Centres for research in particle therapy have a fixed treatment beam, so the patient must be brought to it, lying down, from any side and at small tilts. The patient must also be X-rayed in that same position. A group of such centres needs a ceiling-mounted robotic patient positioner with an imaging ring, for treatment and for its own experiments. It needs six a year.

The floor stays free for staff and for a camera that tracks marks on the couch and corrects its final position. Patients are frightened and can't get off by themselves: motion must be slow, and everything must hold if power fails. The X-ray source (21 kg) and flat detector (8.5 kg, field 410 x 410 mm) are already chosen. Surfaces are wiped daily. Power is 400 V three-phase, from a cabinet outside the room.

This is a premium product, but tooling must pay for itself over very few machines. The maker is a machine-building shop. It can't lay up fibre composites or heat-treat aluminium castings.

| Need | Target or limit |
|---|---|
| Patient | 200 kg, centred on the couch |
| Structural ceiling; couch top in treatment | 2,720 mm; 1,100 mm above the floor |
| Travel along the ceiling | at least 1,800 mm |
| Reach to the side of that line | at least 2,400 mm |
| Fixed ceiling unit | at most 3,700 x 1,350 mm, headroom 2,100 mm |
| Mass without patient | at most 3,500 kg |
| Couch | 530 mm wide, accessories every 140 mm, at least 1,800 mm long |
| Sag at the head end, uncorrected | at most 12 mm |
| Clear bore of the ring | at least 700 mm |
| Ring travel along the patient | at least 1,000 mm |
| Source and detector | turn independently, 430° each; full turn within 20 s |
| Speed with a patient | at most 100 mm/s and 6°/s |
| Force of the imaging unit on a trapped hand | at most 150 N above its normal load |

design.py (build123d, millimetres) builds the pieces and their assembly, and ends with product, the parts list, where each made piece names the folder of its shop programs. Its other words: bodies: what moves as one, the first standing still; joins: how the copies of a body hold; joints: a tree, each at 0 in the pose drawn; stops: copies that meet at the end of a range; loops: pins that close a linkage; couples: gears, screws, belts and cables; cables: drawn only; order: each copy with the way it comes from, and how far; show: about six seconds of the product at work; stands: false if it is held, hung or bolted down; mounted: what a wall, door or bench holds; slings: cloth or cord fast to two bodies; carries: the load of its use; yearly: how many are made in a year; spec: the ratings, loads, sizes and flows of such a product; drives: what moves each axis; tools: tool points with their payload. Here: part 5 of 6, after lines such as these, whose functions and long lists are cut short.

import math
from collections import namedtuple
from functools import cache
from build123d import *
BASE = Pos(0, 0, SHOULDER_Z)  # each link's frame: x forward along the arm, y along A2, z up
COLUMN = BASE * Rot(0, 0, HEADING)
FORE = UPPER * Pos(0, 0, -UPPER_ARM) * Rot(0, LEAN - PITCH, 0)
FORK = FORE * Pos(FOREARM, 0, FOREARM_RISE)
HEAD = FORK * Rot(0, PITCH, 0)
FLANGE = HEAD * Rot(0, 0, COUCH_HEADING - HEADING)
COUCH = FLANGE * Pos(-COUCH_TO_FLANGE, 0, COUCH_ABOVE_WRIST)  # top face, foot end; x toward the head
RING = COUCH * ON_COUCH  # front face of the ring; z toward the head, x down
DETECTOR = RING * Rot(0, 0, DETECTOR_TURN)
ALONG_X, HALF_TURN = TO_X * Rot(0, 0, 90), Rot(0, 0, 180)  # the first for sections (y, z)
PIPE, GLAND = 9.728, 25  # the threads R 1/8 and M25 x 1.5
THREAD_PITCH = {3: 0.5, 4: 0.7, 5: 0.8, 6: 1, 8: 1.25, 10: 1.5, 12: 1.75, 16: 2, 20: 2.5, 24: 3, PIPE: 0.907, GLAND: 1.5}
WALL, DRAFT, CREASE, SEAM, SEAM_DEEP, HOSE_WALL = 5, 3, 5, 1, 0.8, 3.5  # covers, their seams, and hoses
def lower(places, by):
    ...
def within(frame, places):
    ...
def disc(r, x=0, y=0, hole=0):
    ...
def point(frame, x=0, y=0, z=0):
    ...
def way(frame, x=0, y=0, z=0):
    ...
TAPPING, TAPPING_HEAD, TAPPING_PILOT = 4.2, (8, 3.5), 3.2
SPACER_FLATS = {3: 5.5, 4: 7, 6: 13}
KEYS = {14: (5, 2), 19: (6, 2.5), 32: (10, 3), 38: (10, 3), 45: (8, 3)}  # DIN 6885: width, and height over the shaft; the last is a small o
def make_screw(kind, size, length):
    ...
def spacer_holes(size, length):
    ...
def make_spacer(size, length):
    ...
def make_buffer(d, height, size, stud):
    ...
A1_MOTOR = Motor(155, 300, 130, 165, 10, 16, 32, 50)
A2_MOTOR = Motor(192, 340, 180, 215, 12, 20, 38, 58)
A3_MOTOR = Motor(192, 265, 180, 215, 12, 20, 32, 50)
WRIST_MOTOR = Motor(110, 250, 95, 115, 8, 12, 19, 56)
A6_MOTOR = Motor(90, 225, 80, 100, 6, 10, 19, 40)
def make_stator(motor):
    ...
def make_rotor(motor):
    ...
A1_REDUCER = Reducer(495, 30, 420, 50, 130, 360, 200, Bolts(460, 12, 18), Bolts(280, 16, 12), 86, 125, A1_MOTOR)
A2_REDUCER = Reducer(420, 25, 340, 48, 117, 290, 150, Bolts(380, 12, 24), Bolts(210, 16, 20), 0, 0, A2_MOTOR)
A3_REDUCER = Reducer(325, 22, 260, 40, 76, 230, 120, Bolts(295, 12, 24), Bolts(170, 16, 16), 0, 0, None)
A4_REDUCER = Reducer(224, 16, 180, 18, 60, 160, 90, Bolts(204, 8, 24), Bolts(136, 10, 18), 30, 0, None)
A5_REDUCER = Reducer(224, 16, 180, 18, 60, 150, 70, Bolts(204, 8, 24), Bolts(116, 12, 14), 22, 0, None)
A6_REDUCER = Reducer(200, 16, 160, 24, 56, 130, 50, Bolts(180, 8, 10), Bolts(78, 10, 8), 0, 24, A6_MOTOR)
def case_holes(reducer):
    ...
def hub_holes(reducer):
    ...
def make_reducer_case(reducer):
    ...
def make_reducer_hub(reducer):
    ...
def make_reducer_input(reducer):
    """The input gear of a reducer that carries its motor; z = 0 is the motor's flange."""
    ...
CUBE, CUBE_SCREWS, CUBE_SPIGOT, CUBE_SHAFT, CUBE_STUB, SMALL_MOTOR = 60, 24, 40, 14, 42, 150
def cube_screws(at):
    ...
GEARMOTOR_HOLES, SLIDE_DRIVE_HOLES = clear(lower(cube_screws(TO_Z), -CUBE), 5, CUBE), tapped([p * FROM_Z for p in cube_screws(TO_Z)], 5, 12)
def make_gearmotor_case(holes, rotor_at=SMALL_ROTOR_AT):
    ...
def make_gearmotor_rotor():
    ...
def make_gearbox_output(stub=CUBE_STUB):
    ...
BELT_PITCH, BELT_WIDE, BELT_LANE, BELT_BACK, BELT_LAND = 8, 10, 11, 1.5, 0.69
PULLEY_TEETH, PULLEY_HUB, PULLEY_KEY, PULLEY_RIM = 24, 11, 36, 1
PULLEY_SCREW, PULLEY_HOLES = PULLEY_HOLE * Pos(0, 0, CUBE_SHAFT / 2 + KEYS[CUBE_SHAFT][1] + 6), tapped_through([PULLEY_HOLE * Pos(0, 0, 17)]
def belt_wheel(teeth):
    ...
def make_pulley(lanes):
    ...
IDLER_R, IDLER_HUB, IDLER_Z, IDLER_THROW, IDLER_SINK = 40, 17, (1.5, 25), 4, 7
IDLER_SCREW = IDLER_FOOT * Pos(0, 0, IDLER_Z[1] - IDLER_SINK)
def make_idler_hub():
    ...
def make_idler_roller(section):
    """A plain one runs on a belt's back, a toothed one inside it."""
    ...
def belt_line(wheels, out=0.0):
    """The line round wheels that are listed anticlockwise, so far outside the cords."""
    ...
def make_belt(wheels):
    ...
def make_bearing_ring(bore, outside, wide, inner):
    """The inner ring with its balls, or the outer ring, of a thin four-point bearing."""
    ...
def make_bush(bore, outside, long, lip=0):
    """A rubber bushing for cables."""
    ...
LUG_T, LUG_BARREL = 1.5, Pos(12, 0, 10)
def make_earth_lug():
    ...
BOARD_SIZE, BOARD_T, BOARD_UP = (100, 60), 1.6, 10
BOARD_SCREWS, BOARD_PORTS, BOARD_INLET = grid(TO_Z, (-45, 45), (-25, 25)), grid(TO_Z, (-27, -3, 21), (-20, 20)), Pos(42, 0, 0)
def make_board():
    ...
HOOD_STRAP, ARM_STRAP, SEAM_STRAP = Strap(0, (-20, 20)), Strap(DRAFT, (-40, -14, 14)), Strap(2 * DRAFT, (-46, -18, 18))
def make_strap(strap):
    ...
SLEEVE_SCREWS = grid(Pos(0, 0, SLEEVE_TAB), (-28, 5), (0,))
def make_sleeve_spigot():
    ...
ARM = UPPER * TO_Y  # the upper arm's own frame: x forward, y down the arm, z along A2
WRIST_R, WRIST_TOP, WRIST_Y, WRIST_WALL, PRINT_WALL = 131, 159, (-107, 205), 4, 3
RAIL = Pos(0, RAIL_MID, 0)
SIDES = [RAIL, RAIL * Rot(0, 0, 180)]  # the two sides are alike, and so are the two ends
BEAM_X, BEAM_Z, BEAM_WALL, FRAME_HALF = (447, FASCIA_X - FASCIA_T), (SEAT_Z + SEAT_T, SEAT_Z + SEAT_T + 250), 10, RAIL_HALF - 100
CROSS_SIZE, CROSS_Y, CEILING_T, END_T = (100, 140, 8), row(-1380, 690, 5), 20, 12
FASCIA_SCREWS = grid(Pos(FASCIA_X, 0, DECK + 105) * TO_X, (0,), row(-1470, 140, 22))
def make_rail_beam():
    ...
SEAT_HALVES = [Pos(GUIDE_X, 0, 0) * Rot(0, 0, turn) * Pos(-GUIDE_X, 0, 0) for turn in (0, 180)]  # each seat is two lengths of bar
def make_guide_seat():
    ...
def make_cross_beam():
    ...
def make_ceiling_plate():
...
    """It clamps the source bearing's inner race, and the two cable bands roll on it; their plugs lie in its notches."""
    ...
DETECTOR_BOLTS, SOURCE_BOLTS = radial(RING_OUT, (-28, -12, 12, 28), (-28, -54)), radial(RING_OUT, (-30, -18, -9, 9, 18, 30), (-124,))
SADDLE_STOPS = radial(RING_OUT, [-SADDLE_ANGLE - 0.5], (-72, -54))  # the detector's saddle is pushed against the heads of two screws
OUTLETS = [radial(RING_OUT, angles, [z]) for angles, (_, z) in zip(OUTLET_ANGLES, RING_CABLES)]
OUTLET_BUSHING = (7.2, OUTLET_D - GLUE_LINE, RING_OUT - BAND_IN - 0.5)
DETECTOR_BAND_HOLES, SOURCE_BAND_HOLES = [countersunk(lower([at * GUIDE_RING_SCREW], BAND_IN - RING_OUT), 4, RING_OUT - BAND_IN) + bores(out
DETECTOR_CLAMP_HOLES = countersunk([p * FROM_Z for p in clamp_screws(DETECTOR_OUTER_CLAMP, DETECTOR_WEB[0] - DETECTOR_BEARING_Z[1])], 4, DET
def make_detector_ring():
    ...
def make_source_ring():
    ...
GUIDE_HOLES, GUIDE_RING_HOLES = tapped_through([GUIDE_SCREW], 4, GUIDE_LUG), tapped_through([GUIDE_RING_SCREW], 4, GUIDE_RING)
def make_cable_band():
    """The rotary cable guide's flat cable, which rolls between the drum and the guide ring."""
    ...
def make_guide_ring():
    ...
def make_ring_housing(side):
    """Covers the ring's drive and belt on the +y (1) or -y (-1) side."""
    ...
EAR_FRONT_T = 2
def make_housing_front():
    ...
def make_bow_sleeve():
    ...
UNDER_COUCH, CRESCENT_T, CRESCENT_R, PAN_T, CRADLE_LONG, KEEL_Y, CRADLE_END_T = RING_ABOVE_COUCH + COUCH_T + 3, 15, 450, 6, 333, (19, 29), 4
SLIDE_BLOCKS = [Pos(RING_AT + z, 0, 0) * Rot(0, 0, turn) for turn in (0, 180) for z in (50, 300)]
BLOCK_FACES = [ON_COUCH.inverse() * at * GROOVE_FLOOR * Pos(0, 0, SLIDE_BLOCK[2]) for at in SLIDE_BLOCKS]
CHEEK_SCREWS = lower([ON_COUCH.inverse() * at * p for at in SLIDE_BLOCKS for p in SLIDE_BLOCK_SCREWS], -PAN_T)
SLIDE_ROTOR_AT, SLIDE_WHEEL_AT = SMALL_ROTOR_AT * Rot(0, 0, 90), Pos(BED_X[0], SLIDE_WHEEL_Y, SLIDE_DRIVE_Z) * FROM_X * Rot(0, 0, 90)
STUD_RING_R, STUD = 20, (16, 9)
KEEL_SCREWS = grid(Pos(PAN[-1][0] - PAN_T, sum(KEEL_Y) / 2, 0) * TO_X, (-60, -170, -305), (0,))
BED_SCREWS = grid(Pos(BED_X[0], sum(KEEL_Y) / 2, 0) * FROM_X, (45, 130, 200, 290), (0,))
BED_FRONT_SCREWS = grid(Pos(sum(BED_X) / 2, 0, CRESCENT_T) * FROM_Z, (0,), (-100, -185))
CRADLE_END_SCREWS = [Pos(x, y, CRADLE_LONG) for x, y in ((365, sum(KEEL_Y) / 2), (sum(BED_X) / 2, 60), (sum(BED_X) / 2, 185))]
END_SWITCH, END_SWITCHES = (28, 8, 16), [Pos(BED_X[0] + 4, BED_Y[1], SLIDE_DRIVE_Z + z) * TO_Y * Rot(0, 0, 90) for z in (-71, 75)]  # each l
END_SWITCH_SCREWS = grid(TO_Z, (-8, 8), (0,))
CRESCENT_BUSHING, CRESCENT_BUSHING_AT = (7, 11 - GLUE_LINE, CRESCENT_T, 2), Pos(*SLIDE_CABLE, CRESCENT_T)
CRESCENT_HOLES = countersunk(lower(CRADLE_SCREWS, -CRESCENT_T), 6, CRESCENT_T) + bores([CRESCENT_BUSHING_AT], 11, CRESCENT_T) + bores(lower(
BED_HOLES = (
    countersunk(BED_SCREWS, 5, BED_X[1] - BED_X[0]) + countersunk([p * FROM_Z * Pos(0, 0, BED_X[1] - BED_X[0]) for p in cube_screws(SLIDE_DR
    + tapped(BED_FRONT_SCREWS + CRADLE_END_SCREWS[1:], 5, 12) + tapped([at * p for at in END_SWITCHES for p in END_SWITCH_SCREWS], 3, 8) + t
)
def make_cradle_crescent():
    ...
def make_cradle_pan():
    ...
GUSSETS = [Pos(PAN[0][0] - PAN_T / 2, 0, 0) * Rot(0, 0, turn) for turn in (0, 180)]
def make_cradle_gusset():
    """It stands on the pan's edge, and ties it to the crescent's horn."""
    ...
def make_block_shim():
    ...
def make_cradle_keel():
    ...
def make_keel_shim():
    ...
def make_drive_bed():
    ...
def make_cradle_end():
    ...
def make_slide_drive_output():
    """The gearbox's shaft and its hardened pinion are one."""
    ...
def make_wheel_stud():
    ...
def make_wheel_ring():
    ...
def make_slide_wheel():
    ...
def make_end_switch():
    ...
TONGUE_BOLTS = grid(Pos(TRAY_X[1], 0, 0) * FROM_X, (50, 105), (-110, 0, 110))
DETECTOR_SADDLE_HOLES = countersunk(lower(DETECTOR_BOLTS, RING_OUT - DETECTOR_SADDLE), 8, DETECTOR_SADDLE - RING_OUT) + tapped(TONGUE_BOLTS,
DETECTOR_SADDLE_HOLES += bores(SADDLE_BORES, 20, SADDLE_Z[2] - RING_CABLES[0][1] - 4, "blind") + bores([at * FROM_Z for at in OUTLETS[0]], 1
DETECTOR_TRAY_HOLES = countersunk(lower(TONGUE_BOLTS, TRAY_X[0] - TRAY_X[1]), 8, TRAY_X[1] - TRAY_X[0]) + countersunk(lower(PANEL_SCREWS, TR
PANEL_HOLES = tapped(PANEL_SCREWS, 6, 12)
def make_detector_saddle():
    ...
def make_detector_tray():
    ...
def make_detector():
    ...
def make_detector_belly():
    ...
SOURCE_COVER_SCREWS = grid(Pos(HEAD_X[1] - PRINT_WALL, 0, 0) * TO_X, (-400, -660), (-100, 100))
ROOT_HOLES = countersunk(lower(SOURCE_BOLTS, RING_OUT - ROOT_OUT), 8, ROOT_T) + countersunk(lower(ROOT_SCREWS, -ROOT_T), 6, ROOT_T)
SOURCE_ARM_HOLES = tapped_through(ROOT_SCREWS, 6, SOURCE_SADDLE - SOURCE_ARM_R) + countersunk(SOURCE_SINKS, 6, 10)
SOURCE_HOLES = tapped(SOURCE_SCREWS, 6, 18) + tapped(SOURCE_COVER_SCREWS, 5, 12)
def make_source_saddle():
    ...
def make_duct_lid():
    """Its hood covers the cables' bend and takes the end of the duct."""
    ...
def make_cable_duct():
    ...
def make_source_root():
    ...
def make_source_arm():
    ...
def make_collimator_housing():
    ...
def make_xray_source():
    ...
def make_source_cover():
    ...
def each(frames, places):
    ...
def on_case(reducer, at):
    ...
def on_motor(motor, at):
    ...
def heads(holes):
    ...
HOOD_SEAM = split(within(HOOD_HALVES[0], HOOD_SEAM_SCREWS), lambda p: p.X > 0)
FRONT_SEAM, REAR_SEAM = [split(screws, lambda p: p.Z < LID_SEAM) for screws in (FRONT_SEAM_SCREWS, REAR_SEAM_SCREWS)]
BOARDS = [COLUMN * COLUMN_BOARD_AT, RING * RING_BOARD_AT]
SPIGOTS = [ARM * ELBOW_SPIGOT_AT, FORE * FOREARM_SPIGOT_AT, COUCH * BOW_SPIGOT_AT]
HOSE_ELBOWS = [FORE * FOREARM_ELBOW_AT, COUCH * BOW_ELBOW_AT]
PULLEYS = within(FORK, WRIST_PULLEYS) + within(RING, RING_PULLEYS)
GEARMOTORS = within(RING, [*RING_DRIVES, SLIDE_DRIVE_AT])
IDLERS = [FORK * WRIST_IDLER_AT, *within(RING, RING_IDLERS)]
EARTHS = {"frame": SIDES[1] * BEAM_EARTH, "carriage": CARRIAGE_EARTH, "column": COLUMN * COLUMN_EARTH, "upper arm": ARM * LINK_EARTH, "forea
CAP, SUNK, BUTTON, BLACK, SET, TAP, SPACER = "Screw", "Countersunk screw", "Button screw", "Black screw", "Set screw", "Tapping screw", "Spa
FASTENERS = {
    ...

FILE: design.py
    "chain foot": (BUTTON, 4, 8, lower(CHAIN_FOOT, -CHAIN_TAB)),
    "apron rollers": (CAP, 6, 20, each(SIDES, ROLLER_SCREWS)),
    "fascias": (BLACK, 8, 12, each(SIDES, FASCIA_SCREWS)),
    "guide blocks": (CAP, 10, 40, lower(CARRIAGE_BOLTS[:16], 12)),
    "catch hooks": (CAP, 10, 40, lower(CARRIAGE_BOLTS[16:24], 12)),
    "drive bracket": (CAP, 10, 40, lower(CARRIAGE_BOLTS[24:], 12)),
    "rail drive": (CAP, 8, 25, lower(DRIVE_BOLTS, -12)),
    "rail pinion": (SET, 8, 10, [PINION_AT * PINION_SCREW * Pos(0, 0, DRIVE_SHAFT / 2 + KEYS[DRIVE_SHAFT][1] + 10)]),
    "chain driver": (CAP, 6, 16, lower(DRIVER_SCREWS, -DRIVER_T)),
    "chain head": (BUTTON, 6, 10, lower(CHAIN_HEAD, -CHAIN_TAB)),
    "aprons": (BUTTON, 6, 12, APRON_SCREWS),
    "hood": (BUTTON, 6, 16, HOOD_FIXINGS),
    "hood straps": (TAP, TAPPING, 16, HOOD_SEAM[0]),
    "hood seam": (TAP, TAPPING, 16, HOOD_SEAM[1]),
    "base": (CAP, 24, 80, within(BASE, BASE_BOLTS)),
    "A1 hub": (CAP, 16, 60, within(BASE, BASE_HUB_BOLTS)),
    "A1 case": (CAP, 12, 50, on_case(A1_REDUCER, COLUMN * A1_AT)),
    "A1 motor": (CAP, 10, 35, on_motor(A1_MOTOR, COLUMN * A1_MOTOR_AT)),
    "A2 case": (CAP, 12, 45, on_case(A2_REDUCER, COLUMN * A2_AT)),
    "A2 motor": (CAP, 12, 40, on_motor(A2_MOTOR, COLUMN * A2_MOTOR_AT)),
    "A2 hub": (CAP, 16, 60, within(ARM, SHOULDER_BOLTS)),
    "column pin": (CAP, 12, 20, lower(PINS[:1], -PIN_COLLAR - PIN_JOURNAL - PIN_WASHER)),
    "arm pin": (CAP, 12, 20, lower(PINS[1:], -PIN_COLLAR - PIN_JOURNAL - PIN_WASHER)),
    "column board spacers": (SPACER, 3, BOARD_UP, within(BOARDS[0], BOARD_SCREWS)),
    "column board": (BUTTON, 3, 6, within(BOARDS[0], lower(BOARD_SCREWS, -BOARD_UP - BOARD_T))),
    "bulkhead": (BUTTON, 6, 16, within(COLUMN, lower(BULKHEAD_SCREWS, -BULKHEAD_T))),
    "left spacers": (SPACER, 6, LEFT_POST // 2, within(COLUMN, LEFT_POSTS)),
    "outer left spacers": (SPACER, 6, LEFT_POST // 2, within(COLUMN, lower(LEFT_POSTS, -LEFT_POST / 2))),
    "right spacers": (SPACER, 6, RIGHT_POST, within(COLUMN, RIGHT_POSTS)),
    "column covers": (BUTTON, 6, 12, within(COLUMN, LEFT_SCREWS + RIGHT_SCREWS)),
    "column front": (BUTTON, 4, 10, within(COLUMN, [*LEFT_FRONT_SCREWS, BROW_SCREW])),
    "column straps": (TAP, TAPPING, 16, within(COLUMN, [p for screws in COLUMN_SEAM_SCREWS for p in screws[:-1]])),
    "column seam": (TAP, TAPPING, 16, within(COLUMN, [screws[-1] for screws in COLUMN_SEAM_SCREWS])),
    "cable clamp": (BUTTON, 6, 12, within(ARM * CLAMP_AT, lower(CLAMP_SCREWS, -CLAMP_T))),
    "lid spacers": (SPACER, 6, LID_POST, within(ARM, LID_POSTS)),

    "cover bracket": (CAP, 6, 20, within(ARM, lower([BRACKET_SCREW], -COVER_BRACKET_T))),
    "front straps": (TAP, TAPPING, 16, within(ARM, FRONT_SEAM[0])),
    "rear straps": (TAP, TAPPING, 16, within(ARM, REAR_SEAM[0])),
    "front cover": (TAP, TAPPING, 16, within(ARM, FRONT_BRACKET_SCREWS)),
    "lid seam": (TAP, TAPPING, 16, within(ARM, FRONT_SEAM[1] + REAR_SEAM[1])),
    "lid": (BUTTON, 6, 12, within(ARM, LID_SCREWS)),
    "elbow spigot": (CAP, 6, 16, within(SPIGOTS[0], SLEEVE_SCREWS)),
    "A3 hub": (CAP, 16, 60, within(ARM, ELBOW_BOLTS)),
    "A3 case": (CAP, 12, 55, on_case(A3_REDUCER, FORE * A3_AT)),
    "A3 motor": (CAP, 12, 40, on_motor(A3_MOTOR, FORE * A3_MOTOR_AT)),
    "A4 case": (CAP, 8, 40, on_case(A4_REDUCER, FORE * A4_AT)),
    "A4 motor": (CAP, 8, 25, on_motor(WRIST_MOTOR, FORE * A4_MOTOR_AT)),
    "A5 motor": (CAP, 8, 25, on_motor(WRIST_MOTOR, FORE * A5_MOTOR_AT)),
    "motor plate": (CAP, 6, 35, within(FORE, lower(MOTOR_PLATE_SCREWS, -MOTOR_PLATE_T))),
    "motor gear": (SET, 6, 16, [FORE * DRIVER_GEAR_AT * GEAR_SCREW * Pos(0, 0, WRIST_MOTOR.shaft / 2 + KEYS[WRIST_MOTOR.shaft][1] + 16)]),
    "A5 tube": (SET, 4, 4, [FORE * TUBE_AXIS * TUBE_SCREW * Pos(0, 0, WRIST_MOTOR.shaft / 2 + 4)]),
    "forearm spigot": (CAP, 6, 16, within(SPIGOTS[1], SLEEVE_SCREWS)),
    "front spacer": (SPACER, 6, round(FRONT_POST), within(FORE, FRONT_POSTS)),
    "rear spacers": (SPACER, 6, round(REAR_POST), within(FORE, REAR_POSTS)),
    "nose spacers": (SPACER, 6, NOSE_POST, within(FORE, NOSE_POSTS)),
    "nose plate": (BLACK, 6, 12, within(FORE, NOSE_SCREWS)),
    "forearm cover": (BUTTON, 6, 12, within(FORE, FOREARM_SCREWS)),
    "forearm straps": (TAP, TAPPING, 16, within(FORE, [p for screws in FOREARM_SEAM_SCREWS for p in screws[:-1]])),
    "forearm seam": (TAP, TAPPING, 16, within(FORE, [screws[-1] for screws in FOREARM_SEAM_SCREWS])),
    "forearm elbow": (CAP, 6, 20, within(HOSE_ELBOWS[0], lower(ELBOW_SCREWS, -ELBOW_FLANGE_T))),
    "A4 hub": (CAP, 10, 25, within(FORK, FORK_BOLTS)),
    "bevel box": (CAP, 5, 70, within(FORK, lower(BEVEL_BOX_SCREWS, -CUBE))),
    "A5 hub": (CAP, 12, 40, within(FORK, lower(SIDE_ARM_BOLTS, 13))),
    "belt cover": (CAP, 5, 45, within(FORK, lower(BELT_COVER_SCREWS, 6 - BELT_COVER_HIGH))),
    **{name: (SET, 5, 6, [at * PULLEY_SCREW]) for name, at in zip(("cross pulley", "A5 pulley", "detector pulley", "source pulley"), PULLEYS)},
    "wrist idler": (CAP, 6, 25, each(IDLERS[:1], [IDLER_SCREW])),
    "ring idlers": (CAP, 6, 25, each(IDLERS[1:], [IDLER_SCREW])),
    "A5 case": (CAP, 8, 30, on_case(A5_REDUCER, HEAD * A5_AT)),
    "A6 case": (CAP, 8, 30, on_case(A6_REDUCER, HEAD * A6_AT)),
    "A6 motor": (CAP, 6, 20, on_motor(A6_MOTOR, HEAD * A6_MOTOR_AT)),
    "wrist spacers": (SPACER, 6, HEAD_POST, within(HEAD, HEAD_POSTS)),
    "wrist covers": (BUTTON, 6, 12, within(HEAD, WRIST_SCREWS)),
    "wrist strap": (TAP, TAPPING, 16, within(HEAD, WRIST_SEAM_SCREWS[:1])),
    "wrist seam": (TAP, TAPPING, 16, within(HEAD, WRIST_SEAM_SCREWS[1:] + PAD_SCREWS)),
    "A6 hub": (CAP, 10, 35, within(FLANGE, TOOL_HUB_BOLTS)),
    "bow": (CAP, 10, 70, within(COUCH, lower(BOW_BOLTS, 24))),
    "cap": (CAP, 5, 20, within(COUCH * CAP_AT, lower(CAP_SCREWS, 5 - CAP_T))),
    "bow elbow": (CAP, 6, 20, within(HOSE_ELBOWS[1], lower(ELBOW_SCREWS, -ELBOW_FLANGE_T))),
    "bow spigot": (CAP, 6, 16, within(SPIGOTS[2], SLEEVE_SCREWS)),
    "couch": (CAP, 10, 70, within(COUCH, lower(COUCH_BOLTS, 14 + SKIN_T - COUCH_T))),
    "slide rails": (CAP, 3, 12, each(within(COUCH, COUCH_SIDES), lower(SLIDE_SCREWS, 4.5))),
    "foot panel": (SUNK, 3, 8, within(COUCH, heads(FOOT_PANEL_HOLES))),
    "slide stops": (SUNK, 4, 25, each(each(within(COUCH, COUCH_SIDES), SLIDE_STOPS), heads(SLIDE_STOP_HOLES))),
    "slide rack": (SUNK, 4, 25, within(COUCH * SLIDE_RACK_AT, heads(SLIDE_RACK_HOLES))),
    "carriers": (SUNK, 3, 8, within(RING, heads(FRONT_CARRIER_HOLES))),
    "collar": (BUTTON, 5, 16, within(RING, lower(COLLAR_SCREWS, -REAR_T))),
    "source clamp": (SUNK, 4, 12, within(RING, heads(clamp_holes(SOURCE_CLAMP)))),
    "drum": (SUNK, 4, 50, within(RING, heads(DRUM_HOLES)[:len(DRUM_SCREWS)])),
    "cable bands": (SUNK, 4, 20, within(RING, heads(DRUM_HOLES)[len(DRUM_SCREWS):])),
    "inner clamp": (SUNK, 3, 12, within(RING, heads(clamp_holes(DETECTOR_INNER_CLAMP)))),
    "outer clamp": (SUNK, 4, 60, within(DETECTOR, heads(DETECTOR_CLAMP_HOLES))),
    "detector guide": (SUNK, 4, 16, within(DETECTOR, heads(DETECTOR_BAND_HOLES))),
    "source guide": (SUNK, 4, 16, within(RING, heads(SOURCE_BAND_HOLES))),
    "ring drives": (CAP, 5, 65, [p for at in GEARMOTORS[:2] for p in lower(cube_screws(at), -CUBE)]),
    "bed": (SUNK, 5, 20, within(RING, heads(BED_HOLES)[:len(BED_SCREWS)])),
    "slide drive": (SUNK, 5, 20, within(RING, heads(BED_HOLES)[len(BED_SCREWS):])),
    "end switches": (CAP, 3, 16, each(within(RING, END_SWITCHES), lower(END_SWITCH_SCREWS, 6 - END_SWITCH[2]))),
    "bed front": (CAP, 5, 25, within(RING, lower(BED_FRONT_SCREWS, -CRESCENT_T))),
    "ring board spacers": (SPACER, 3, BOARD_UP, within(BOARDS[1], BOARD_SCREWS)),
    "ring board": (BUTTON, 3, 6, within(BOARDS[1], lower(BOARD_SCREWS, -BOARD_UP - BOARD_T))),
    "ear spacers": (SPACER, 4, EAR_POST, within(RING, EAR_POSTS)),
    "housing front": (BUTTON, 4, 8, within(RING, lower(EAR_POSTS, -EAR_POST - EAR_FRONT_T))),
    "ring housings": (CAP, 4, 12, within(RING, lower(both_ears(HOUSING_SCREWS), -6))),
    "housing sides": (SUNK, 3, 20, within(RING, heads(EAR_HOLES))),
    "cradle": (SUNK, 6, 25, within(RING, heads(CRESCENT_HOLES))),
    "slide blocks": (CAP, 3, 10, within(RING, CHEEK_SCREWS)),
    "keel": (BUTTON, 5, 16, within(RING, lower(KEEL_SCREWS, -PAN_T))),
    "cradle end": (BUTTON, 5, 12, within(RING, lower(CRADLE_END_SCREWS, -CRADLE_END_T))),
    "saddle stops": (BUTTON, 4, 6, within(DETECTOR, SADDLE_STOPS)),
    "detector saddle": (SUNK, 8, 55, within(DETECTOR, heads(DETECTOR_SADDLE_HOLES))),
    "detector tray": (SUNK, 8, 30, within(DETECTOR, heads(DETECTOR_TRAY_HOLES)[:len(TONGUE_BOLTS)])),
    "detector": (SUNK, 6, 25, within(DETECTOR, heads(DETECTOR_TRAY_HOLES)[len(TONGUE_BOLTS):])),
    "source saddle": (SUNK, 8, 85, within(RING, heads(ROOT_HOLES)[:len(SOURCE_BOLTS)])),
    "source root": (SUNK, 6, 16, within(RING, heads(ROOT_HOLES)[len(SOURCE_BOLTS):])),
    "source": (SUNK, 6, 70, within(RING, heads(SOURCE_ARM_HOLES))),
    "source cover": (BUTTON, 5, 12, within(RING, lower(SOURCE_COVER_SCREWS, -PRINT_WALL))),
    **{f"{body} earth": (BUTTON, 6, 8 if body == "ring" else 10, lower([at], -LUG_T)) for body, at in EARTHS.items()},
}


def fastener_name(kind, size, length):
    return f"{kind} {'M' * (kind != TAP)}{size}x{length}"


def fitted(kind, size, length):
    """All screws or spacers of one kind and size, in their places."""
    piece = make_spacer(size, length) if kind == SPACER else make_screw(kind, size, length)
    return [p * piece for *what, places in FASTENERS.values() if what == [kind, size, length] for p in places]


if __name__ == "__main__":
    ceiling_plate, cross_beam, rail_beam, guide_seat, end_plate = make_ceiling_plate(), make_cross_beam(), make_rail_beam(), make_guide_seat(), make_end_plate()
    apron_tube, apron_roller, rail_buffer, limit_switch, fascia = make_apron_tube(), make_apron_roller(), make_buffer(*BUFFER_SIZE), make_limit_switch(), make_fascia()
    guide_rail, guide_block, adapter_block, stop_block = make_guide_rail(), make_guide_block(), make_adapter_block(), make_stop_block()
    catch_hook, hood_half, balancer_pin, pin_washer = make_catch_hook(), make_hood_half(), make_balancer_pin(), make_pin_washer()
    hood_strap, arm_strap, seam_strap, sleeve_spigot = make_strap(HOOD_STRAP), make_strap(ARM_STRAP), make_strap(SEAM_STRAP), make_sleeve_spigot()
    hose_elbow, wide_pulley, couch_edge, index_piece, cable_band, guide_ring = make_hose_elbow(), make_pulley(2), make_couch_edge(), make_index_piece(), make_cable_band(), make_guide_ring()
    slide_rail, slide_block, slide_stop, gearmotor_case, gearmotor_rotor = make_slide_rail(), make_slide_block(), make_slide_stop(), make_gearmotor_case(GEARMOTOR_HOLES), make_gearmotor_rotor()
    idler_hub, idler_roller, earth_lug, wrist_belt, source_belt = make_idler_hub(), make_idler_roller(disc(IDLER_R)), make_earth_lug(), make_belt(WRIST_WHEELS), make_belt(RING_WHEELS[1])
    base_dowel, plate_dowel, conduit_fitting, fitting_nut, cradle_gusset = make_dowel(*BASE_DOWEL), make_dowel(*PLATE_DOWEL), make_conduit_fitting(), make_fitting_nut(), make_cradle_gusset()
    oil_plug, target, slide_pad, block_shim, end_switch, outlet_bushing = make_screw(SET, PIPE, OIL_PLUG_LONG), make_target(), make_slide_pad(), make_block_shim(), make_end_switch(), make_bush(*OUTLET_BUSHING)
    assembly = Compound(children=[
        *[RAIL * Pos(0, y, BEAM_Z[1]) * ceiling_plate for y in CROSS_Y],  # Ceiling plate
        *[RAIL * Pos(0, y, BEAM_Z[1] - CROSS_SIZE[1] / 2) * cross_beam for y in CROSS_Y],  # Cross beam
        *[at * rail_beam for at in SIDES],  # Rail beam
        *[at * guide_seat for at in each(SIDES, SEAT_HALVES)],  # Guide seat
        *[at * end_plate for at in SIDES],  # End plate
        *[at * Pos(0, *APRON_TURN) * apron_tube for at in SIDES],  # Apron tube
        *[at * apron_roller for at in SIDES],  # Apron roller
        SIDES[0] * make_apron(APRON_STARTS[0]),  # Far apron-1
        SIDES[1] * make_apron(APRON_STARTS[1]),  # Near apron-1
        *[at * BUFFER_AT * rail_buffer for at in SIDES],  # Rail buffer
        *[at * SWITCH_AT * limit_switch for at in SIDES],  # Limit switch
        *[at * fascia for at in SIDES],  # Fascia
        *[at * guide_rail for at in SIDES],  # Guide rail
        *[at * guide_block for at in BLOCKS],  # Guide block
        RACK_AT * make_rack_bar(),  # Rack bar-1
        RACK_AT * make_rack_shim(),  # Rack shim-1
        RACK_AT * make_rack(),  # Rack-1
        Pos() * make_chain_shelf(),  # Chain shelf-1
        Pos() * make_energy_chain(),  # Energy chain-1
        JUNCTION_AT * make_junction_box(),  # Junction box-1
        Pos() * make_carriage_plate(),  # Carriage plate-1
        *[at * adapter_block for at in CORNERS],  # Adapter block
        *[at * base_dowel for at in lower(BASE_PINS, 24)],  # Base dowel
        *[at * stop_block for at in STOPS],  # Stop block
        *[at * catch_hook for at in HOOKS],  # Catch hook
        Pos() * make_drive_bracket(),  # Drive bracket-1
        DRIVE_AT * make_drive_case(),  # Rail drive case-1
        DRIVE_AT * make_drive_rotor(),  # Rail drive rotor-1
        DRIVE_AT * make_drive_output(),  # Rail drive output-1
        PINION_AT * make_rail_pinion(),  # Rail pinion-1
        Pos() * make_chain_driver(),  # Chain driver-1
        Pos() * make_tray(),  # Tray-1
        *[at * hood_half for at in HOOD_HALVES],  # Hood half
        *[HOOD_HALVES[0] * at * hood_strap for at in HOOD_STRAPS],  # Hood strap
        BASE * make_base(),  # Base-1
        COLUMN * A1_AT * make_reducer_case(A1_REDUCER),  # A1 reducer case-1
        BASE * A1_AT * make_reducer_hub(A1_REDUCER),  # A1 reducer hub-1
        COLUMN * A1_MOTOR_AT * make_reducer_input(A1_REDUCER),  # A1 reducer input-1
        COLUMN * A1_MOTOR_AT * make_stator(A1_MOTOR),  # A1 stator-1
        COLUMN * A1_MOTOR_AT * make_rotor(A1_MOTOR),  # A1 rotor-1
        COLUMN * make_column(),  # Column-1
        COLUMN * A2_AT * make_reducer_case(A2_REDUCER),  # A2 reducer case-1
        ARM * A2_IN_ARM * make_reducer_hub(A2_REDUCER),  # A2 reducer hub-1
        COLUMN * A2_MOTOR_AT * make_reducer_input(A2_REDUCER),  # A2 reducer input-1
        COLUMN * A2_MOTOR_AT * make_stator(A2_MOTOR),  # A2 stator-1
        COLUMN * A2_MOTOR_AT * make_rotor(A2_MOTOR),  # A2 rotor-1
        *[at * balancer_pin for at in PINS],  # Balancer pin
        *[at * Pos(0, 0, PIN_COLLAR + PIN_JOURNAL) * pin_washer for at in PINS],  # Pin washer
        BARREL_AT * make_balancer_barrel(),  # Balancer barrel-1
        ROD_AT * make_balancer_rod(),  # Balancer rod-1
        BOARDS[0] * Pos(0, 0, BOARD_UP) * make_board(),  # Encoder board-1
        BOARDS[1] * Pos(0, 0, BOARD_UP) * make_board(),  # Interface board-1
        COLUMN * make_bulkhead(),  # Bulkhead-1
        COLUMN * make_left_column_cover(),  # Left column cover-1
        COLUMN * make_right_column_cover(),  # Right column cover-1
        ARM * make_link_arm(),  # Link arm-1
        ARM * CLAMP_AT * make_cable_clamp(),  # Cable clamp-1
        *[at * earth_lug for at in EARTHS.values()],  # Earth lug
        ARM * make_cover_bracket(),  # Cover bracket-1
        ARM * make_front_arm_cover(),  # Front arm cover-1
        ARM * make_rear_arm_cover(),  # Rear arm cover-1
        ARM * make_arm_lid(),  # Arm lid-1
        *[ARM * at * arm_strap for at in FRONT_STRAPS + REAR_STRAPS],  # Arm strap
        *[at * sleeve_spigot for at in SPIGOTS],  # Sleeve spigot
        FORE * make_elbow_sleeve(),  # Elbow sleeve-1
        FORE * make_arm_housing(),  # Arm housing-1
        FORE * A3_AT * make_reducer_case(A3_REDUCER),  # A3 reducer case-1

        ARM * A3_IN_ARM * make_reducer_hub(A3_REDUCER),  # A3 reducer hub-1
        FORE * A3_MOTOR_AT * make_a3_input(),  # A3 reducer input-1
        FORE * A3_MOTOR_AT * make_stator(A3_MOTOR),  # A3 stator-1
        FORE * A3_MOTOR_AT * make_rotor(A3_MOTOR),  # A3 rotor-1
        FORE * make_motor_plate(),  # Motor plate-1
        *[FORE * at * HALF_TURN * make_stator(WRIST_MOTOR) for at in (A4_MOTOR_AT, A5_MOTOR_AT)],  # Wrist stator
        *[FORE * at * make_rotor(WRIST_MOTOR) for at in (A4_MOTOR_AT, A5_MOTOR_AT)],  # Wrist rotor
        *[FORE * at * plate_dowel for at in lower(PLATE_PINS, 10)],  # Plate dowel
        *[FORE * at * oil_plug for at in lower(OIL_PLUGS, 1)],  # Oil plug
        FORE * SEAL_AT * make_shaft_seal(),  # Shaft seal-1
        FORE * DRIVER_GEAR_AT * make_motor_gear(),  # Motor gear-1
        FORE * WHEEL_AT * make_tube_gear(),  # Tube gear-1
        FORE * TUBE_AXIS * WHEEL_TURN * WHEEL_KEY_AT * make_wheel_key(),  # Tube key-1
        FORE * TUBE_AXIS * WHEEL_TURN * make_a4_tube(),  # A4 tube-1
        FORE * TUBE_AXIS * make_a5_tube(),  # A5 tube-1
        FORE * TUBE_AXIS * Pos(0, 0, A4_TUBE_Z[0]) * make_bearing_ring(*TUBE_BEARING, True),  # Tube bearing inner ring-1
        FORE * TUBE_AXIS * Pos(0, 0, A4_TUBE_Z[0]) * make_bearing_ring(*TUBE_BEARING, False),  # Tube bearing outer ring-1
        FORE * A4_AT * make_reducer_case(A4_REDUCER),  # A4 reducer case-1
        FORK * A4_IN_FORK * make_reducer_hub(A4_REDUCER),  # A4 reducer hub-1
        FORE * A4_AT * WHEEL_TURN * make_a4_input(),  # A4 reducer input-1
        FORE * make_upper_forearm_cover(),  # Upper forearm cover-1
        FORE * make_lower_forearm_cover(),  # Lower forearm cover-1
        *[at * seam_strap for at in within(FORE, FOREARM_STRAPS) + within(COLUMN, COLUMN_STRAPS)],  # Seam strap
        FORE * make_nose_plate(1),  # Upper nose plate-1
        FORE * make_nose_plate(-1),  # Lower nose plate-1
        HOSE_ELBOWS[0] * Pos(0, 0, -WALL - BACKING_T) * make_backing_plate(),  # Backing plate-1
        *[at * hose_elbow for at in HOSE_ELBOWS],  # Hose elbow
        FORE * make_wrist_hose(),  # Wrist hose-1
        *[at * conduit_fitting for at in CONDUIT_FITTINGS],  # Conduit fitting
        *[at * Pos(0, 0, -wall) * fitting_nut for at, wall in zip(CONDUIT_FITTINGS, (WALL, WRIST_WALL))],  # Fitting nut
        FORE * make_wrist_conduit(),  # Wrist conduit-1
        FORK * make_wrist_fork(),  # Wrist fork-1
        FORK * BEVEL_BOX_AT * make_bevel_box(),  # Bevel gearbox case-1
        FORK * BEVEL_BOX_AT * make_bevel_box_input(),  # Bevel gearbox input-1
        FORK * CROSS_AT * make_gearbox_output(CROSS_STUB),  # Bevel gearbox output-1
        *[PULLEYS[k] * wide_pulley for k in (0, 1, 3)],  # Wide pulley
        PULLEYS[2] * make_pulley(1),  # Narrow pulley-1
        *[FORK * at * wrist_belt for at in WRIST_BELTS],  # Wrist belt
        *[at * idler_hub for at in IDLERS[1:]],  # Idler hub
        *[at * idler_roller for at in IDLERS[1:]],  # Idler roller
        IDLERS[0] * make_idler_hub(),  # Toothed idler hub-1
        IDLERS[0] * make_idler_roller(belt_wheel(PULLEY_TEETH)),  # Toothed idler roller-1
        FORK * make_belt_cover(),  # Belt cover-1
        HEAD * A5_AT * make_reducer_case(A5_REDUCER),  # A5 reducer case-1
        FORK * A5_AT * make_reducer_hub(A5_REDUCER),  # A5 reducer hub-1
        FORK * A5_AT * make_a5_input(),  # A5 reducer input-1
        FORK * PULLEY_BEARING_AT * make_bearing_ring(*PULLEY_BEARING, True),  # Pulley bearing inner ring-1
        FORK * PULLEY_BEARING_AT * make_bearing_ring(*PULLEY_BEARING, False),  # Pulley bearing outer ring-1
        HEAD * make_wrist_head(),  # Wrist head-1
        HEAD * HEAD_BUSHING_AT * make_bush(*HEAD_BUSHING),  # Head bushing-1
        HEAD * A6_AT * make_reducer_case(A6_REDUCER),  # A6 reducer case-1
        FLANGE * A6_AT * make_reducer_hub(A6_REDUCER),  # A6 reducer hub-1
        HEAD * A6_MOTOR_AT * make_reducer_input(A6_REDUCER),  # A6 reducer input-1
        HEAD * A6_MOTOR_AT * HALF_TURN * make_stator(A6_MOTOR),  # A6 stator-1
        HEAD * A6_MOTOR_AT * make_rotor(A6_MOTOR),  # A6 rotor-1
        HEAD * make_wrist_cover(True),  # Front wrist cover-1
        HEAD * make_wrist_cover(False),  # Rear wrist cover-1
        HEAD * WRIST_STRAP_AT * make_strap(WRIST_STRAP),  # Wrist strap-1
        HEAD * make_wrist_pad(),  # Wrist pad-1
        FLANGE * make_tool_flange(),  # Tool flange-1
        FLANGE * TOOL_PIN * Pos(0, 0, -14) * make_dowel(*TOOL_DOWEL),  # Dowel-1
        COUCH * make_bow(),  # Bow-1
        COUCH * CAP_AT * make_cap(),  # Cap-1
        COUCH * PLUG_AT * make_angled_plug(),  # Angled plug-1
        COUCH * SLIDE_BUFFER_AT * make_buffer(*SLIDE_BUFFER),  # Slide buffer-1
        COUCH * make_bow_sleeve(),  # Bow sleeve-1
        COUCH * make_bottom_skin(),  # Bottom skin-1
        *[COUCH * at * couch_edge for at in COUCH_SIDES],  # Couch edge
        COUCH * make_foot_block(),  # Foot block-1
        COUCH * make_couch_core(),  # Couch core-1
        COUCH * make_head_bar(),  # Head bar-1
        COUCH * make_top_skin(),  # Top skin-1
        COUCH * make_foot_panel(),  # Foot panel-1
        *[COUCH * Pos(x, 0, 0) * Rot(0, 0, turn) * index_piece for turn in (0, 180) for x in INDEX_X],  # Index piece
        *[COUCH * at * slide_rail for at in COUCH_SIDES],  # Slide rail
        *[COUCH * at * slide_block for at in SLIDE_BLOCKS],  # Slide block
        *[COUCH * at * slide_stop for at in each(COUCH_SIDES, SLIDE_STOPS)],  # Slide stop
        *[COUCH * at * slide_pad for at in each(COUCH_SIDES, SLIDE_PADS)],  # Slide pad
        COUCH * SLIDE_RACK_AT * make_slide_rack(),  # Slide rack-1
        *[COUCH * at * target for at in TARGETS],  # Target
        RING * make_front_carrier(),  # Front carrier-1
        RING * make_rear_carrier(),  # Rear carrier-1
        RING * make_bearing_collar(),  # Bearing collar-1
        RING * make_guide_drum(),  # Guide drum-1
        RING * make_clamp_ring(DETECTOR_INNER_CLAMP),  # Inner clamp ring-1
        DETECTOR * make_clamp_ring(DETECTOR_OUTER_CLAMP),  # Outer clamp ring-1
        RING * make_clamp_ring(SOURCE_CLAMP),  # Source clamp ring-1
        RING * Pos(0, 0, DETECTOR_BEARING_Z[0]) * make_bearing_ring(*DETECTOR_BEARING, True),  # Detector bearing inner ring-1
        RING * Pos(0, 0, DETECTOR_BEARING_Z[0]) * make_bearing_ring(*DETECTOR_BEARING, False),  # Detector bearing outer ring-1
        RING * Pos(0, 0, SOURCE_BEARING_Z[0]) * make_bearing_ring(*SOURCE_BEARING, True),  # Source bearing inner ring-1
        RING * Pos(0, 0, SOURCE_BEARING_Z[0]) * make_bearing_ring(*SOURCE_BEARING, False),  # Source bearing outer ring-1
        DETECTOR * make_detector_ring(),  # Detector ring-1
        RING * make_source_ring(),  # Source ring-1
        *[RING * at * cable_band for at in CABLE_GUIDES],  # Cable band
        *[frame * at * guide_ring for frame, at in zip((DETECTOR, RING), GUIDE_RINGS)],  # Guide ring
        *[frame * at * outlet_bushing for frame, outlets in zip((DETECTOR, RING), OUTLETS) for at in lower(outlets, 0.25)],  # Outlet bushing
        *[at * gearmotor_case for at in GEARMOTORS[:2]],  # Gearmotor case
        *[at * gearmotor_rotor for at in GEARMOTORS[:2]],  # Gearmotor rotor
        *[at * HALF_TURN * make_gearbox_output() for at in GEARMOTORS[:2]],  # Gearmotor output
        GEARMOTORS[2] * make_gearmotor_case(SLIDE_DRIVE_HOLES, SLIDE_ROTOR_AT),  # Slide drive case-1
        GEARMOTORS[2] * make_gearmotor_rotor(),  # Slide drive rotor-1
        GEARMOTORS[2] * make_slide_drive_output(),  # Slide drive output-1
        RING * RING_BELTS[0][0] * make_belt(RING_WHEELS[0]),  # Detector belt-1
        *[RING * at * source_belt for at in RING_BELTS[1]],  # Source belt
        RING * make_ring_housing(1),  # Far ring housing-1
        RING * make_ring_housing(-1),  # Near ring housing-1
        RING * make_housing_front(),  # Housing front-1
        RING * make_cradle_crescent(),  # Cradle crescent-1
        RING * CRESCENT_BUSHING_AT * make_bush(*CRESCENT_BUSHING),  # Cradle bushing-1
        RING * make_cradle_pan(),  # Cradle pan-1
        *[RING * at * cradle_gusset for at in GUSSETS],  # Cradle gusset
        *[RING * at * block_shim for at in BLOCK_FACES],  # Block shim
        RING * make_cradle_keel(),  # Cradle keel-1
        RING * make_keel_shim(),  # Keel shim-1
        RING * make_cradle_end(),  # Cradle end-1
        RING * make_drive_bed(),  # Drive bed-1
        RING * SLIDE_WHEEL_AT * make_wheel_stud(),  # Wheel stud-1
        RING * SLIDE_WHEEL_AT * make_wheel_ring(),  # Wheel ring-1
        RING * SLIDE_WHEEL_AT * make_slide_wheel(),  # Slide wheel-1
        *[RING * at * end_switch for at in END_SWITCHES],  # End switch
        DETECTOR * make_detector_saddle(),  # Detector saddle-1
        DETECTOR * make_detector_tray(),  # Detector tray-1
        DETECTOR * make_detector(),  # Detector-1
        DETECTOR * make_detector_belly(),  # Detector belly-1
        RING * make_source_saddle(),  # Source saddle-1
        RING * make_cable_duct(),  # Cable duct-1
        RING * make_duct_lid(),  # Duct lid-1
        RING * make_source_root(),  # Source root-1
        RING * make_source_arm(),  # Source arm-1
        RING * make_collimator_housing(),  # Collimator housing-1
        RING * make_xray_source(),  # X-ray source-1
        RING * make_source_cover(),  # Source cover-1
        *fitted(CAP, 3, 10),  # Screw M3x10
        *fitted(CAP, 3, 12),  # Screw M3x12
        *fitted(CAP, 3, 16),  # Screw M3x16
        *fitted(CAP, 4, 12),  # Screw M4x12
        *fitted(CAP, 5, 16),  # Screw M5x16
        *fitted(CAP, 5, 20),  # Screw M5x20
        *fitted(CAP, 5, 25),  # Screw M5x25
        *fitted(CAP, 5, 45),  # Screw M5x45
        *fitted(CAP, 5, 65),  # Screw M5x65
        *fitted(CAP, 5, 70),  # Screw M5x70
        *fitted(CAP, 6, 16),  # Screw M6x16
        *fitted(CAP, 6, 20),  # Screw M6x20
        *fitted(CAP, 6, 25),  # Screw M6x25
        *fitted(CAP, 6, 35),  # Screw M6x35
        *fitted(CAP, 8, 25),  # Screw M8x25
        *fitted(CAP, 8, 30),  # Screw M8x30
        *fitted(CAP, 8, 40),  # Screw M8x40
        *fitted(CAP, 8, 45),  # Screw M8x45
        *fitted(CAP, 10, 25),  # Screw M10x25
        *fitted(CAP, 10, 35),  # Screw M10x35
        *fitted(CAP, 10, 40),  # Screw M10x40
        *fitted(CAP, 10, 70),  # Screw M10x70
        *fitted(CAP, 12, 20),  # Screw M12x20
        *fitted(CAP, 12, 35),  # Screw M12x35
        *fitted(CAP, 12, 40),  # Screw M12x40
        *fitted(CAP, 12, 45),  # Screw M12x45
        *fitted(CAP, 12, 50),  # Screw M12x50
        *fitted(CAP, 12, 55),  # Screw M12x55
        *fitted(CAP, 16, 60),  # Screw M16x60
        *fitted(CAP, 24, 80),  # Screw M24x80
        *fitted(SUNK, 3, 8),  # Countersunk screw M3x8
        *fitted(SUNK, 3, 12),  # Countersunk screw M3x12
        *fitted(SUNK, 3, 20),  # Countersunk screw M3x20
        *fitted(SUNK, 4, 12),  # Countersunk screw M4x12
        *fitted(SUNK, 4, 16),  # Countersunk screw M4x16
        *fitted(SUNK, 4, 20),  # Countersunk screw M4x20
        *fitted(SUNK, 4, 25),  # Countersunk screw M4x25
        *fitted(SUNK, 4, 50),  # Countersunk screw M4x50
        *fitted(SUNK, 4, 60),  # Countersunk screw M4x60
        *fitted(SUNK, 5, 20),  # Countersunk screw M5x20
        *fitted(SUNK, 6, 16),  # Countersunk screw M6x16
        *fitted(SUNK, 6, 25),  # Countersunk screw M6x25
        *fitted(SUNK, 6, 70),  # Countersunk screw M6x70
        *fitted(SUNK, 8, 30),  # Countersunk screw M8x30
        *fitted(SUNK, 8, 55),  # Countersunk screw M8x55
        *fitted(SUNK, 8, 85),  # Countersunk screw M8x85
        *fitted(BUTTON, 3, 6),  # Button screw M3x6
        *fitted(BUTTON, 4, 6),  # Button screw M4x6
        *fitted(BUTTON, 4, 8),  # Button screw M4x8
        *fitted(BUTTON, 4, 10),  # Button screw M4x10
        *fitted(BUTTON, 5, 12),  # Button screw M5x12
        *fitted(BUTTON, 5, 16),  # Button screw M5x16
        *fitted(BUTTON, 6, 8),  # Button screw M6x8
        *fitted(BUTTON, 6, 10),  # Button screw M6x10
        *fitted(BUTTON, 6, 12),  # Button screw M6x12
        *fitted(BUTTON, 6, 16),  # Button screw M6x16
        *fitted(BLACK, 6, 12),  # Black screw M6x12
        *fitted(BLACK, 8, 12),  # Black screw M8x12
        *fitted(SET, 4, 4),  # Set screw M4x4
        *fitted(SET, 5, 6),  # Set screw M5x6
        *fitted(SET, 6, 16),  # Set screw M6x16
        *fitted(SET, 8, 10),  # Set screw M8x10
        *fitted(TAP, TAPPING, 16),  # Tapping screw 4.2x16
        *fitted(SPACER, 3, 10),  # Spacer M3x10
        *fitted(SPACER, 4, 45),  # Spacer M4x45
        *fitted(SPACER, 6, 30),  # Spacer M6x30
        *fitted(SPACER, 6, 50),  # Spacer M6x50
        *fitted(SPACER, 6, 100),  # Spacer M6x100
        *fitted(SPACER, 6, 150),  # Spacer M6x150
        *fitted(SPACER, 6, 175),  # Spacer M6x175
    ])


# ---------------------------------------------------------------- the product
S355, ALU, SHEET_ALU, HARD_ALU, CAST_ALU, IRON, LAMINATE = "structural steel S355", "aluminium 6061-T6", "aluminium 5052-H32", "aluminium 7075-T6", "aluminium A356", "ductile iron", "phenolic laminate"
WHITE, GREY, BLACK_PAINT, FRAME_GREY = "#f2f0ec paint", "#c9cacc paint", "#0c0c0e paint", "#8d9296 paint"
MADE = {
    (S355, FRAME_GREY): ["Ceiling plate", "Cross beam", "Rail beam", "Guide seat", "End plate", "Apron tube", "Rack bar", "Carriage plate", "Adapter block", "Stop block", "Catch hook", "Drive bracket"],
    ("mild steel S235", FRAME_GREY): ["Chain shelf", "Chain driver"],
    ("steel C45", "steel"): ["Rack", "A4 tube", "A5 tube", "Slide rack"],
    ("mild steel S235", "steel"): ["Pin washer"],
    ("alloy steel 42CrMo4", "steel"): ["Balancer pin", "Rail pinion", "Motor gear", "Tube gear", "Tool flange", "Slide wheel"],
    (IRON, "#e4dfd2 paint"): ["Base", "Column", "Link arm", "Wrist fork", "Wrist head"],
    (CAST_ALU, "#e4dfd2 paint"): ["Arm housing"],
    (CAST_ALU, WHITE): ["Bow"],
    (SHEET_ALU, WHITE): ["Fascia", "Tray", "Bulkhead", "Upper nose plate", "Lower nose plate", "Housing front", "Cradle pan", "Cradle gusset", "Cradle end", "Source root"],
    (SHEET_ALU, BLACK_PAINT): ["Source arm"],
    (SHEET_ALU, "aluminium"): ["Inner clamp ring", "Outer clamp ring", "Source clamp ring"],
    (ALU, BLACK_PAINT): ["Couch edge", "Cable duct"],
    (ALU, "aluminium"): ["Motor plate", "Backing plate", "Cradle keel", "Drive bed", "Slide stop", "Foot block"],
    (ALU, WHITE): ["Cradle crescent", "Detector saddle", "Detector tray", "Source saddle"],
    (HARD_ALU, WHITE): ["Front carrier", "Rear carrier", "Detector ring", "Source ring"],
    (HARD_ALU, "aluminium"): ["Bearing collar", "Guide drum"],
    ("ABS", WHITE): ["Hood half", "Left column cover", "Right column cover", "Front arm cover", "Rear arm cover", "Arm lid", "Upper forearm cover", "Lower forearm cover", "Detector belly"],
    ("PA12", "white plastic"): ["Hood strap", "Arm strap", "Seam strap", "Wrist strap", "Cover bracket", "Index piece", "Duct lid"],
    ("PA12", "black plastic"): ["Sleeve spigot"],
    ("PA12", WHITE): ["Belt cover", "Front wrist cover", "Rear wrist cover", "Far ring housing", "Near ring housing", "Source cover"],
    ("PA12", GREY): ["Wrist pad"],
    ("PA12", BLACK_PAINT): ["Collimator housing"],
    ("acetal (POM)", "black plastic"): ["Cap"],
    (LAMINATE, "#0c0c0e plastic"): ["Foot panel", "Head bar"],
    ("foam", "#d8d2b8 plastic"): ["Couch core"],
    ("FR4", "green"): ["Encoder board", "Interface board"],
}


def bought(name, grams, finish="steel", material="steel", holes=(), stud=None, **more):
    """stud: the size and length of a thread that points to -z."""
    threads = [{"male": False, "d": h.d, "pitch": THREAD_PITCH[h.d], "from": point(h.at), "to": point(h.at, z=-h.depth)} for h in holes]
    threads += [{"male": True, "d": d, "pitch": THREAD_PITCH[d], "from": [0, 0, 0], "to": [0, 0, -length]} for d, length in [stud] * bool(stud)]
    return {"bought": name, "grams": grams, "finish": finish, "material": material, **({"threads": threads} if threads else {}), **more}


def reducer_pieces(axis, reducer, grams):
    """Such a reducer bears 2.25 times its rated torque at the 1 rpm of work with a patient."""
    torque = REDUCER_TORQUE[axis.lower()]
    name = f"{'hollow ' * (reducer.bore > 25)}cycloidal reducer {RATIO[axis.lower()]}:1, {torque} N m at 15 rpm, {2.5 * torque:g} at start and stop, with main bearings and seals"
    holes = {"case": case_holes(reducer), "hub": hub_holes(reducer), "input": ()}
    return {f"{axis} reducer {part}": bought(name, g, "#4a4d50 paint" if part == "case" else "steel", holes=holes[part]) for part, g in zip(holes, grams)}


def motor_pieces(axis, motor, torque, grams):
    name = f"AC servo motor 400 V {round(torque * RPM[axis] * math.pi / 30, -2):g} W, {torque} N m to {RPM[axis]} rpm, flange {motor.square}, with shaft seal, 24 V brake and absolute multi-turn encoder"
    return {f"{axis} stator": bought(name, grams[0], "black paint"), f"{axis} rotor": bought(name, grams[1])}


def fastener_piece(kind, size, length):
    if kind == SPACER:
        return bought(f"hexagon spacer M{size} x {length}, male-female", round(0.0068 * SPACER_FLATS[size] ** 2 * length, 1), "zinc steel", holes=spacer_holes(size, length), stud=(size, 1.5 * size))
    if size == 24:
        return bought(f"socket cap screw M24 x {length}, class 10.9", 440, "blackened steel", stud=(size, length))
    standard = {CAP: "ISO4762 M", SUNK: "ISO10642 M", BUTTON: "ISO7380 M", BLACK: "ISO7380 M", SET: "ISO4026 M", TAP: "TAPPING "}[kind]
    return {"bought": f"{standard}{size}x{length}", **({"finish": "blackened steel"} if kind == BLACK else {})}


RATIO = {"rail": 25, "a1": 240, "a2": 270, "a3": 260, "a4": 220, "a5": 240, "a6": 180, "ring": 20, "slide": 30}
RPM, REDUCER_TORQUE = {"A1": 2000, "A2": 1000, "A3": 1200, "Wrist": 1500, "A6": 2500}, {"a1": 4000, "a2": 7000, "a3": 4900, "a4": 1600, "a5": 1600, "a6": 1000}
RAIL_DRIVE, RAIL_GUIDE = f"AC servo motor 400 V 3000 W, 10 N m, with brake, absolute multi-turn encoder and planetary gearbox {RATIO['rail']}:1", "profile rail guide size 45 with two ball blocks and wipers"
GEARMOTOR, SLIDE_DRIVE = [f"servo motor 48 V 200 W, 1.3 N m, with driver, brake, absolute multi-turn encoder and hypoid gearbox {RATIO[use]}:1, {shaft}" for use, shaft in (("ring", "keyed shaft"), ("slide", "pinion shaft"))]
BEVEL_BOX, BALANCER = "bevel gearbox 1:1, 60 mm, hollow input and long neck", "hydropneumatic counterbalance cylinder, 245 bar, 25 to 32 kN, stroke 255, bushed eyes with grease nipples"
CABLE_GUIDE, STUD_BEARING = "rotary cable guide for 480 degrees, with plugs and a rolling flat cable for supply, earth and gigabit data", "needle roller 40 x 11 on a stud M16"
IDLER, TOOTHED_IDLER = [f"tensioning roller {kind}, 23.5 wide, with ball bearing and eccentric hub" for kind in (2 * IDLER_R, f"HTD 8M, {PULLEY_TEETH} teeth")]
BELTS = {use: BELT_PITCH * round(belt_line(wheels).length / BELT_PITCH) for use, wheels in zip(("Wrist", "Detector", "Source"), (WRIST_WHEELS, *RING_WHEELS))}
BOUGHT = {
    "Guide rail": bought(RAIL_GUIDE, 32000), "Guide block": bought(RAIL_GUIDE, 3000, holes=BLOCK_HOLES),
    "Apron roller": bought("spring roller for an apron, 1120 wide", 7000, "#20242e paint", holes=ROLLER_HOLES),
    "Near apron": bought("ribbed fabric apron 1120 wide, near end", 7000, "#d9d2c4 plastic", "fabric"),
    "Far apron": bought("ribbed fabric apron 1120 wide, far end", 8000, "#d9d2c4 plastic", "fabric"),
    "Rail buffer": bought("rubber end buffer 75 x 50, stud M12", 330, "black rubber", "rubber", stud=BUFFER_SIZE[2:]),
    "Limit switch": bought("inductive limit switch 24 V, two channels, sensing 8 mm from its side", 160, "yellow plastic", "PA6"),
    "Energy chain": bought("plastic energy chain 70 x 58, radius 135", 2400, "black plastic", "PA6", flexible=True),
    "Junction box": bought("junction box with terminals, a motor socket 24 B (12 x 40 A, 12 x 16 A, 16 x 10 A and earth) and two round cable sockets", 3200, "grey paint", "aluminium", JUNCTION_HOLES),
    "Rail drive case": bought(RAIL_DRIVE, 16000, "black paint"), "Rail drive rotor": bought(RAIL_DRIVE, 3800), "Rail drive output": bought(RAIL_DRIVE, 3500),
    **reducer_pieces("A1", A1_REDUCER, (62000, 72000, 1200)), **reducer_pieces("A2", A2_REDUCER, (42000, 50000, 1200)), **reducer_pieces("A3", A3_REDUCER, (14000, 26000, 2100)),
    **reducer_pieces("A4", A4_REDUCER, (4500, 9000, 350)), **reducer_pieces("A5", A5_REDUCER, (5000, 8500, 900)), **reducer_pieces("A6", A6_REDUCER, (5500, 5000, 250)),
    **motor_pieces("A1", A1_MOTOR, 24, (18000, 6000)), **motor_pieces("A2", A2_MOTOR, 70, (34000, 11000)), **motor_pieces("A3", A3_MOTOR, 50, (25000, 8000)),
    **motor_pieces("Wrist", WRIST_MOTOR, 18, (8500, 2700)), **motor_pieces("A6", A6_MOTOR, 8, (5200, 1700)),
    "Balancer barrel": bought(BALANCER, 11000, "black paint"), "Balancer rod": bought(BALANCER, 2800, "chrome"),
    **{f"{use} bearing {ring} ring": bought("sealed thin section four-point ball bearing {} x {} x {}".format(*size), grams, "ground steel", "bearing steel")
       for use, size, both in (("Tube", TUBE_BEARING, (21, 19)), ("Detector", DETECTOR_BEARING, (5500, 4200)), ("Source", SOURCE_BEARING, (5700, 4400))) for ring, grams in zip(("inner", "outer"), both)},
    **{f"Pulley bearing {ring} ring": bought("sealed deep groove ball bearing 61904, {} x {} x {}".format(*PULLEY_BEARING), 19, "ground steel", "bearing steel") for ring in ("inner", "outer")},
    "Bevel gearbox case": bought(BEVEL_BOX, 900, "aluminium", "aluminium"), "Bevel gearbox input": bought(BEVEL_BOX, 50), "Bevel gearbox output": bought(BEVEL_BOX, 240),
    **{f"{kind} pulley": bought(f"timing pulley HTD 8M, {PULLEY_TEETH} teeth, {lanes * BELT_LANE} wide, bore 14 with keyway", grams, holes=PULLEY_HOLES) for kind, lanes, grams in (("Narrow", 1, 310), ("Wide", 2, 520))},
    "Idler hub": bought(IDLER, 190), "Idler roller": bought(IDLER, 250, "aluminium", "aluminium"), "Toothed idler hub": bought(TOOTHED_IDLER, 190), "Toothed idler roller": bought(TOOTHED_IDLER, 260),
    **{f"{use} belt": bought(f"endless timing belt HTD 8M, 10 wide, {length} long, polyurethane with carbon cords", length // 21, "black rubber", "rubber", flexible=True) for use, length in BELTS.items()},
    "Top skin": bought("high-modulus carbon fibre plate 4 x 530 x 2000, 200 GPa, cut to size", 6300, "#0c0c0e plastic", "carbon fibre"),
    "Bottom skin": bought("high-modulus carbon fibre plate 4 x 488 x 2000, 200 GPa, cut to size", 6300, "#0c0c0e plastic", "carbon fibre"),
    "Target": bought("self-adhesive retro-reflective target 20", 0.1, "#d8d8d8 plastic", "PET"),
    "Shaft seal": bought("radial shaft seal DIN 3760 A {} x {} x {}".format(*SEAL), 18, "black rubber", "rubber NBR"), "Oil plug": bought("taper plug DIN 906 R 1/8", 4, stud=(PIPE, OIL_PLUG_LONG)),
    "Tube key": bought(f"parallel key DIN 6885 A 8 x {WHEEL_KEY_HIGH} x {WHEEL_KEY_LONG}", 15),
    "Cable clamp": bought("saddle clamp with rubber lining, for a loom of 56", 45, "black plastic", "PA6"), "Earth lug": bought("angled ring terminal M6 for two wires of 6 mm2", 8, "tin", "copper"),
    "Head bushing": bought("rubber cable bushing 18 x 22 x 20", 4, "black rubber", "rubber"), "Cradle bushing": bought("rubber cable bushing 7 x 11 x 15", 1.3, "black rubber", "rubber"),
    "Outlet bushing": bought("rubber cable bushing 7.2 x 11 x 9.5", 0.6, "black rubber", "rubber"),
    "Elbow sleeve": bought("gathered fabric cable sleeve 130 with tie bands", 260, "#9a948c plastic", "fabric"),
    "Bow sleeve": bought("gathered fabric cable sleeve 90 with tie bands", 200, "#151515 plastic", "fabric"),

    "Wrist hose": bought("concertina cable hose 104, which draws out by 55 %", 2100, "black rubber", "rubber"), "Wrist conduit": bought("corrugated cable conduit 25", 110, "black rubber", "rubber"),
    "Conduit fitting": bought("fitting for conduit 25 with locking clip and cable grip, M25 x 1.5", 14, "black plastic", "PA6", stud=(GLAND, WALL + FITTING_NUT + 1)), "Fitting nut": bought("lock nut M25 x 1.5", 2, "black plastic", "PA6", NUT_HOLES),
    "Hose elbow": bought("flanged elbow for hose 104, with clamp collar", 520, "black plastic", "PA6"),
    **{name: {"bought": "ISO2338 {}x{}".format(*size)} for name, size in (("Dowel", TOOL_DOWEL), ("Base dowel", BASE_DOWEL), ("Plate dowel", PLATE_DOWEL))},
    "Angled plug": bought("angled socket for couch accessories 48 V, M16", 70, "black plastic", "PA6", stud=(16, 12)),
    "Slide buffer": bought("rubber end buffer 30 x 30, stud M8", 40, "black rubber", "rubber", stud=SLIDE_BUFFER[2:]),
    **{f"{use} shim": bought(f"laminated peel shim 1 x {size}, layers of 0.05", grams, material="stainless steel") for use, size, grams in (("Keel", "10 x 312", 24), ("Block", "32 x 43", 10), ("Rack", "10 x 2212", 175))},
    "Slide pad": bought("rubber buffer pad 15 x 15 x 6", 1.6, "black rubber", "rubber"), "End switch": bought("inductive limit switch 10 to 55 V, sensing 3 mm from its side", 12, "yellow plastic", "PA6"),
    "Wheel stud": bought(STUD_BEARING, 80, stud=STUD), "Wheel ring": bought(STUD_BEARING, 48),
    "Slide rail": bought("miniature guide rail size 15", 2100, "ground steel"), "Slide block": bought("ball block for guide rail size 15", 60, holes=SLIDE_BLOCK_HOLES),
    "Cable band": bought(CABLE_GUIDE, 110, "black plastic", "PA6", GUIDE_HOLES), "Guide ring": bought(CABLE_GUIDE, 280, "black plastic", "PA6", GUIDE_RING_HOLES),
    "Gearmotor case": bought(GEARMOTOR, 1900, "black paint"), "Gearmotor rotor": bought(GEARMOTOR, 500), "Gearmotor output": bought(GEARMOTOR, 130),
    "Slide drive case": bought(SLIDE_DRIVE, 1900, "black paint", holes=SLIDE_DRIVE_HOLES), "Slide drive rotor": bought(SLIDE_DRIVE, 500), "Slide drive output": bought(SLIDE_DRIVE, 180),
    "Detector": bought("flat X-ray detector 410 x 410, 48 V 30 W, with gigabit link and frame sync", 8500, "#0c0c0e plastic", "aluminium", PANEL_HOLES),
    "X-ray source": bought("X-ray tube with generator and jaws, 120 kV, 230 V 1500 W, with control, sync and interlock inputs", 21000, "grey paint", "aluminium", SOURCE_HOLES),
    **{fastener_name(*what): fastener_piece(*what) for *what, _ in FASTENERS.values()},
}

BODIES = {"frame": []}


def copies(name, *numbers):
    """Copies by number: one, a first and a last, or the only one."""
    return [f"{name}-{k}" for k in range((numbers or [1])[0], (numbers or [1])[-1] + 1)]


def put(body, names, towards=None, travel=300, **more):
    """A step of the assembly. body: the body that these copies belong to, or one for each copy."""
    names = [n if n[0] == "@" or n.split("-")[-1].isdigit() else n + "-1" for n in ([names] if isinstance(names, str) else names)]
    for owner, name in zip([body] * len(names) if not isinstance(body, list) else body, names):
        if owner:
            BODIES.setdefault(owner, []).append(name)
    return [{"put": names, **({"from": towards, "travel": travel} if towards else {}), **more}]


def screw(body, key, then=None, **more):
    """The steps that drive one set of screws, those of one way together. then(place): how a screw gets out once it is drawn."""
    kind, size, length, places = FASTENERS[key]
    before = sum(len(v[3]) for k, v in list(FASTENERS.items())[:list(FASTENERS).index(key)] if v[:3] == (kind, size, length))
    ways = {}
    for k, at in enumerate(places, before + 1):
        moves = [way(at, z=15 if kind == SPACER else length + 10), *(then(at.position) if then else [])]
        ways.setdefault(tuple(tuple(round(v, 4) for v in move) for move in moves), []).append(f"{fastener_name(kind, size, length)}-{k}")
    return [step for moves, names in ways.items() for step in put(body, names, path=[list(move) for move in moves], **more)]


def sideways(place):
    return [[math.copysign(600, place.X), 0, 0]]


def group(name, *steps, towards=None, travel=300, **more):
    """Built aside, then fitted as one."""
    return [{"group": name, "steps": [s for some in steps for s in some]}, *put(None, "@" + name, towards, travel, **more)]


def reducer_unit(axis, case, hub, spinning, towards, travel=300):
    return put([case, hub, spinning], [f"{axis} reducer {part}" for part in ("case", "hub", "input")], towards, travel)
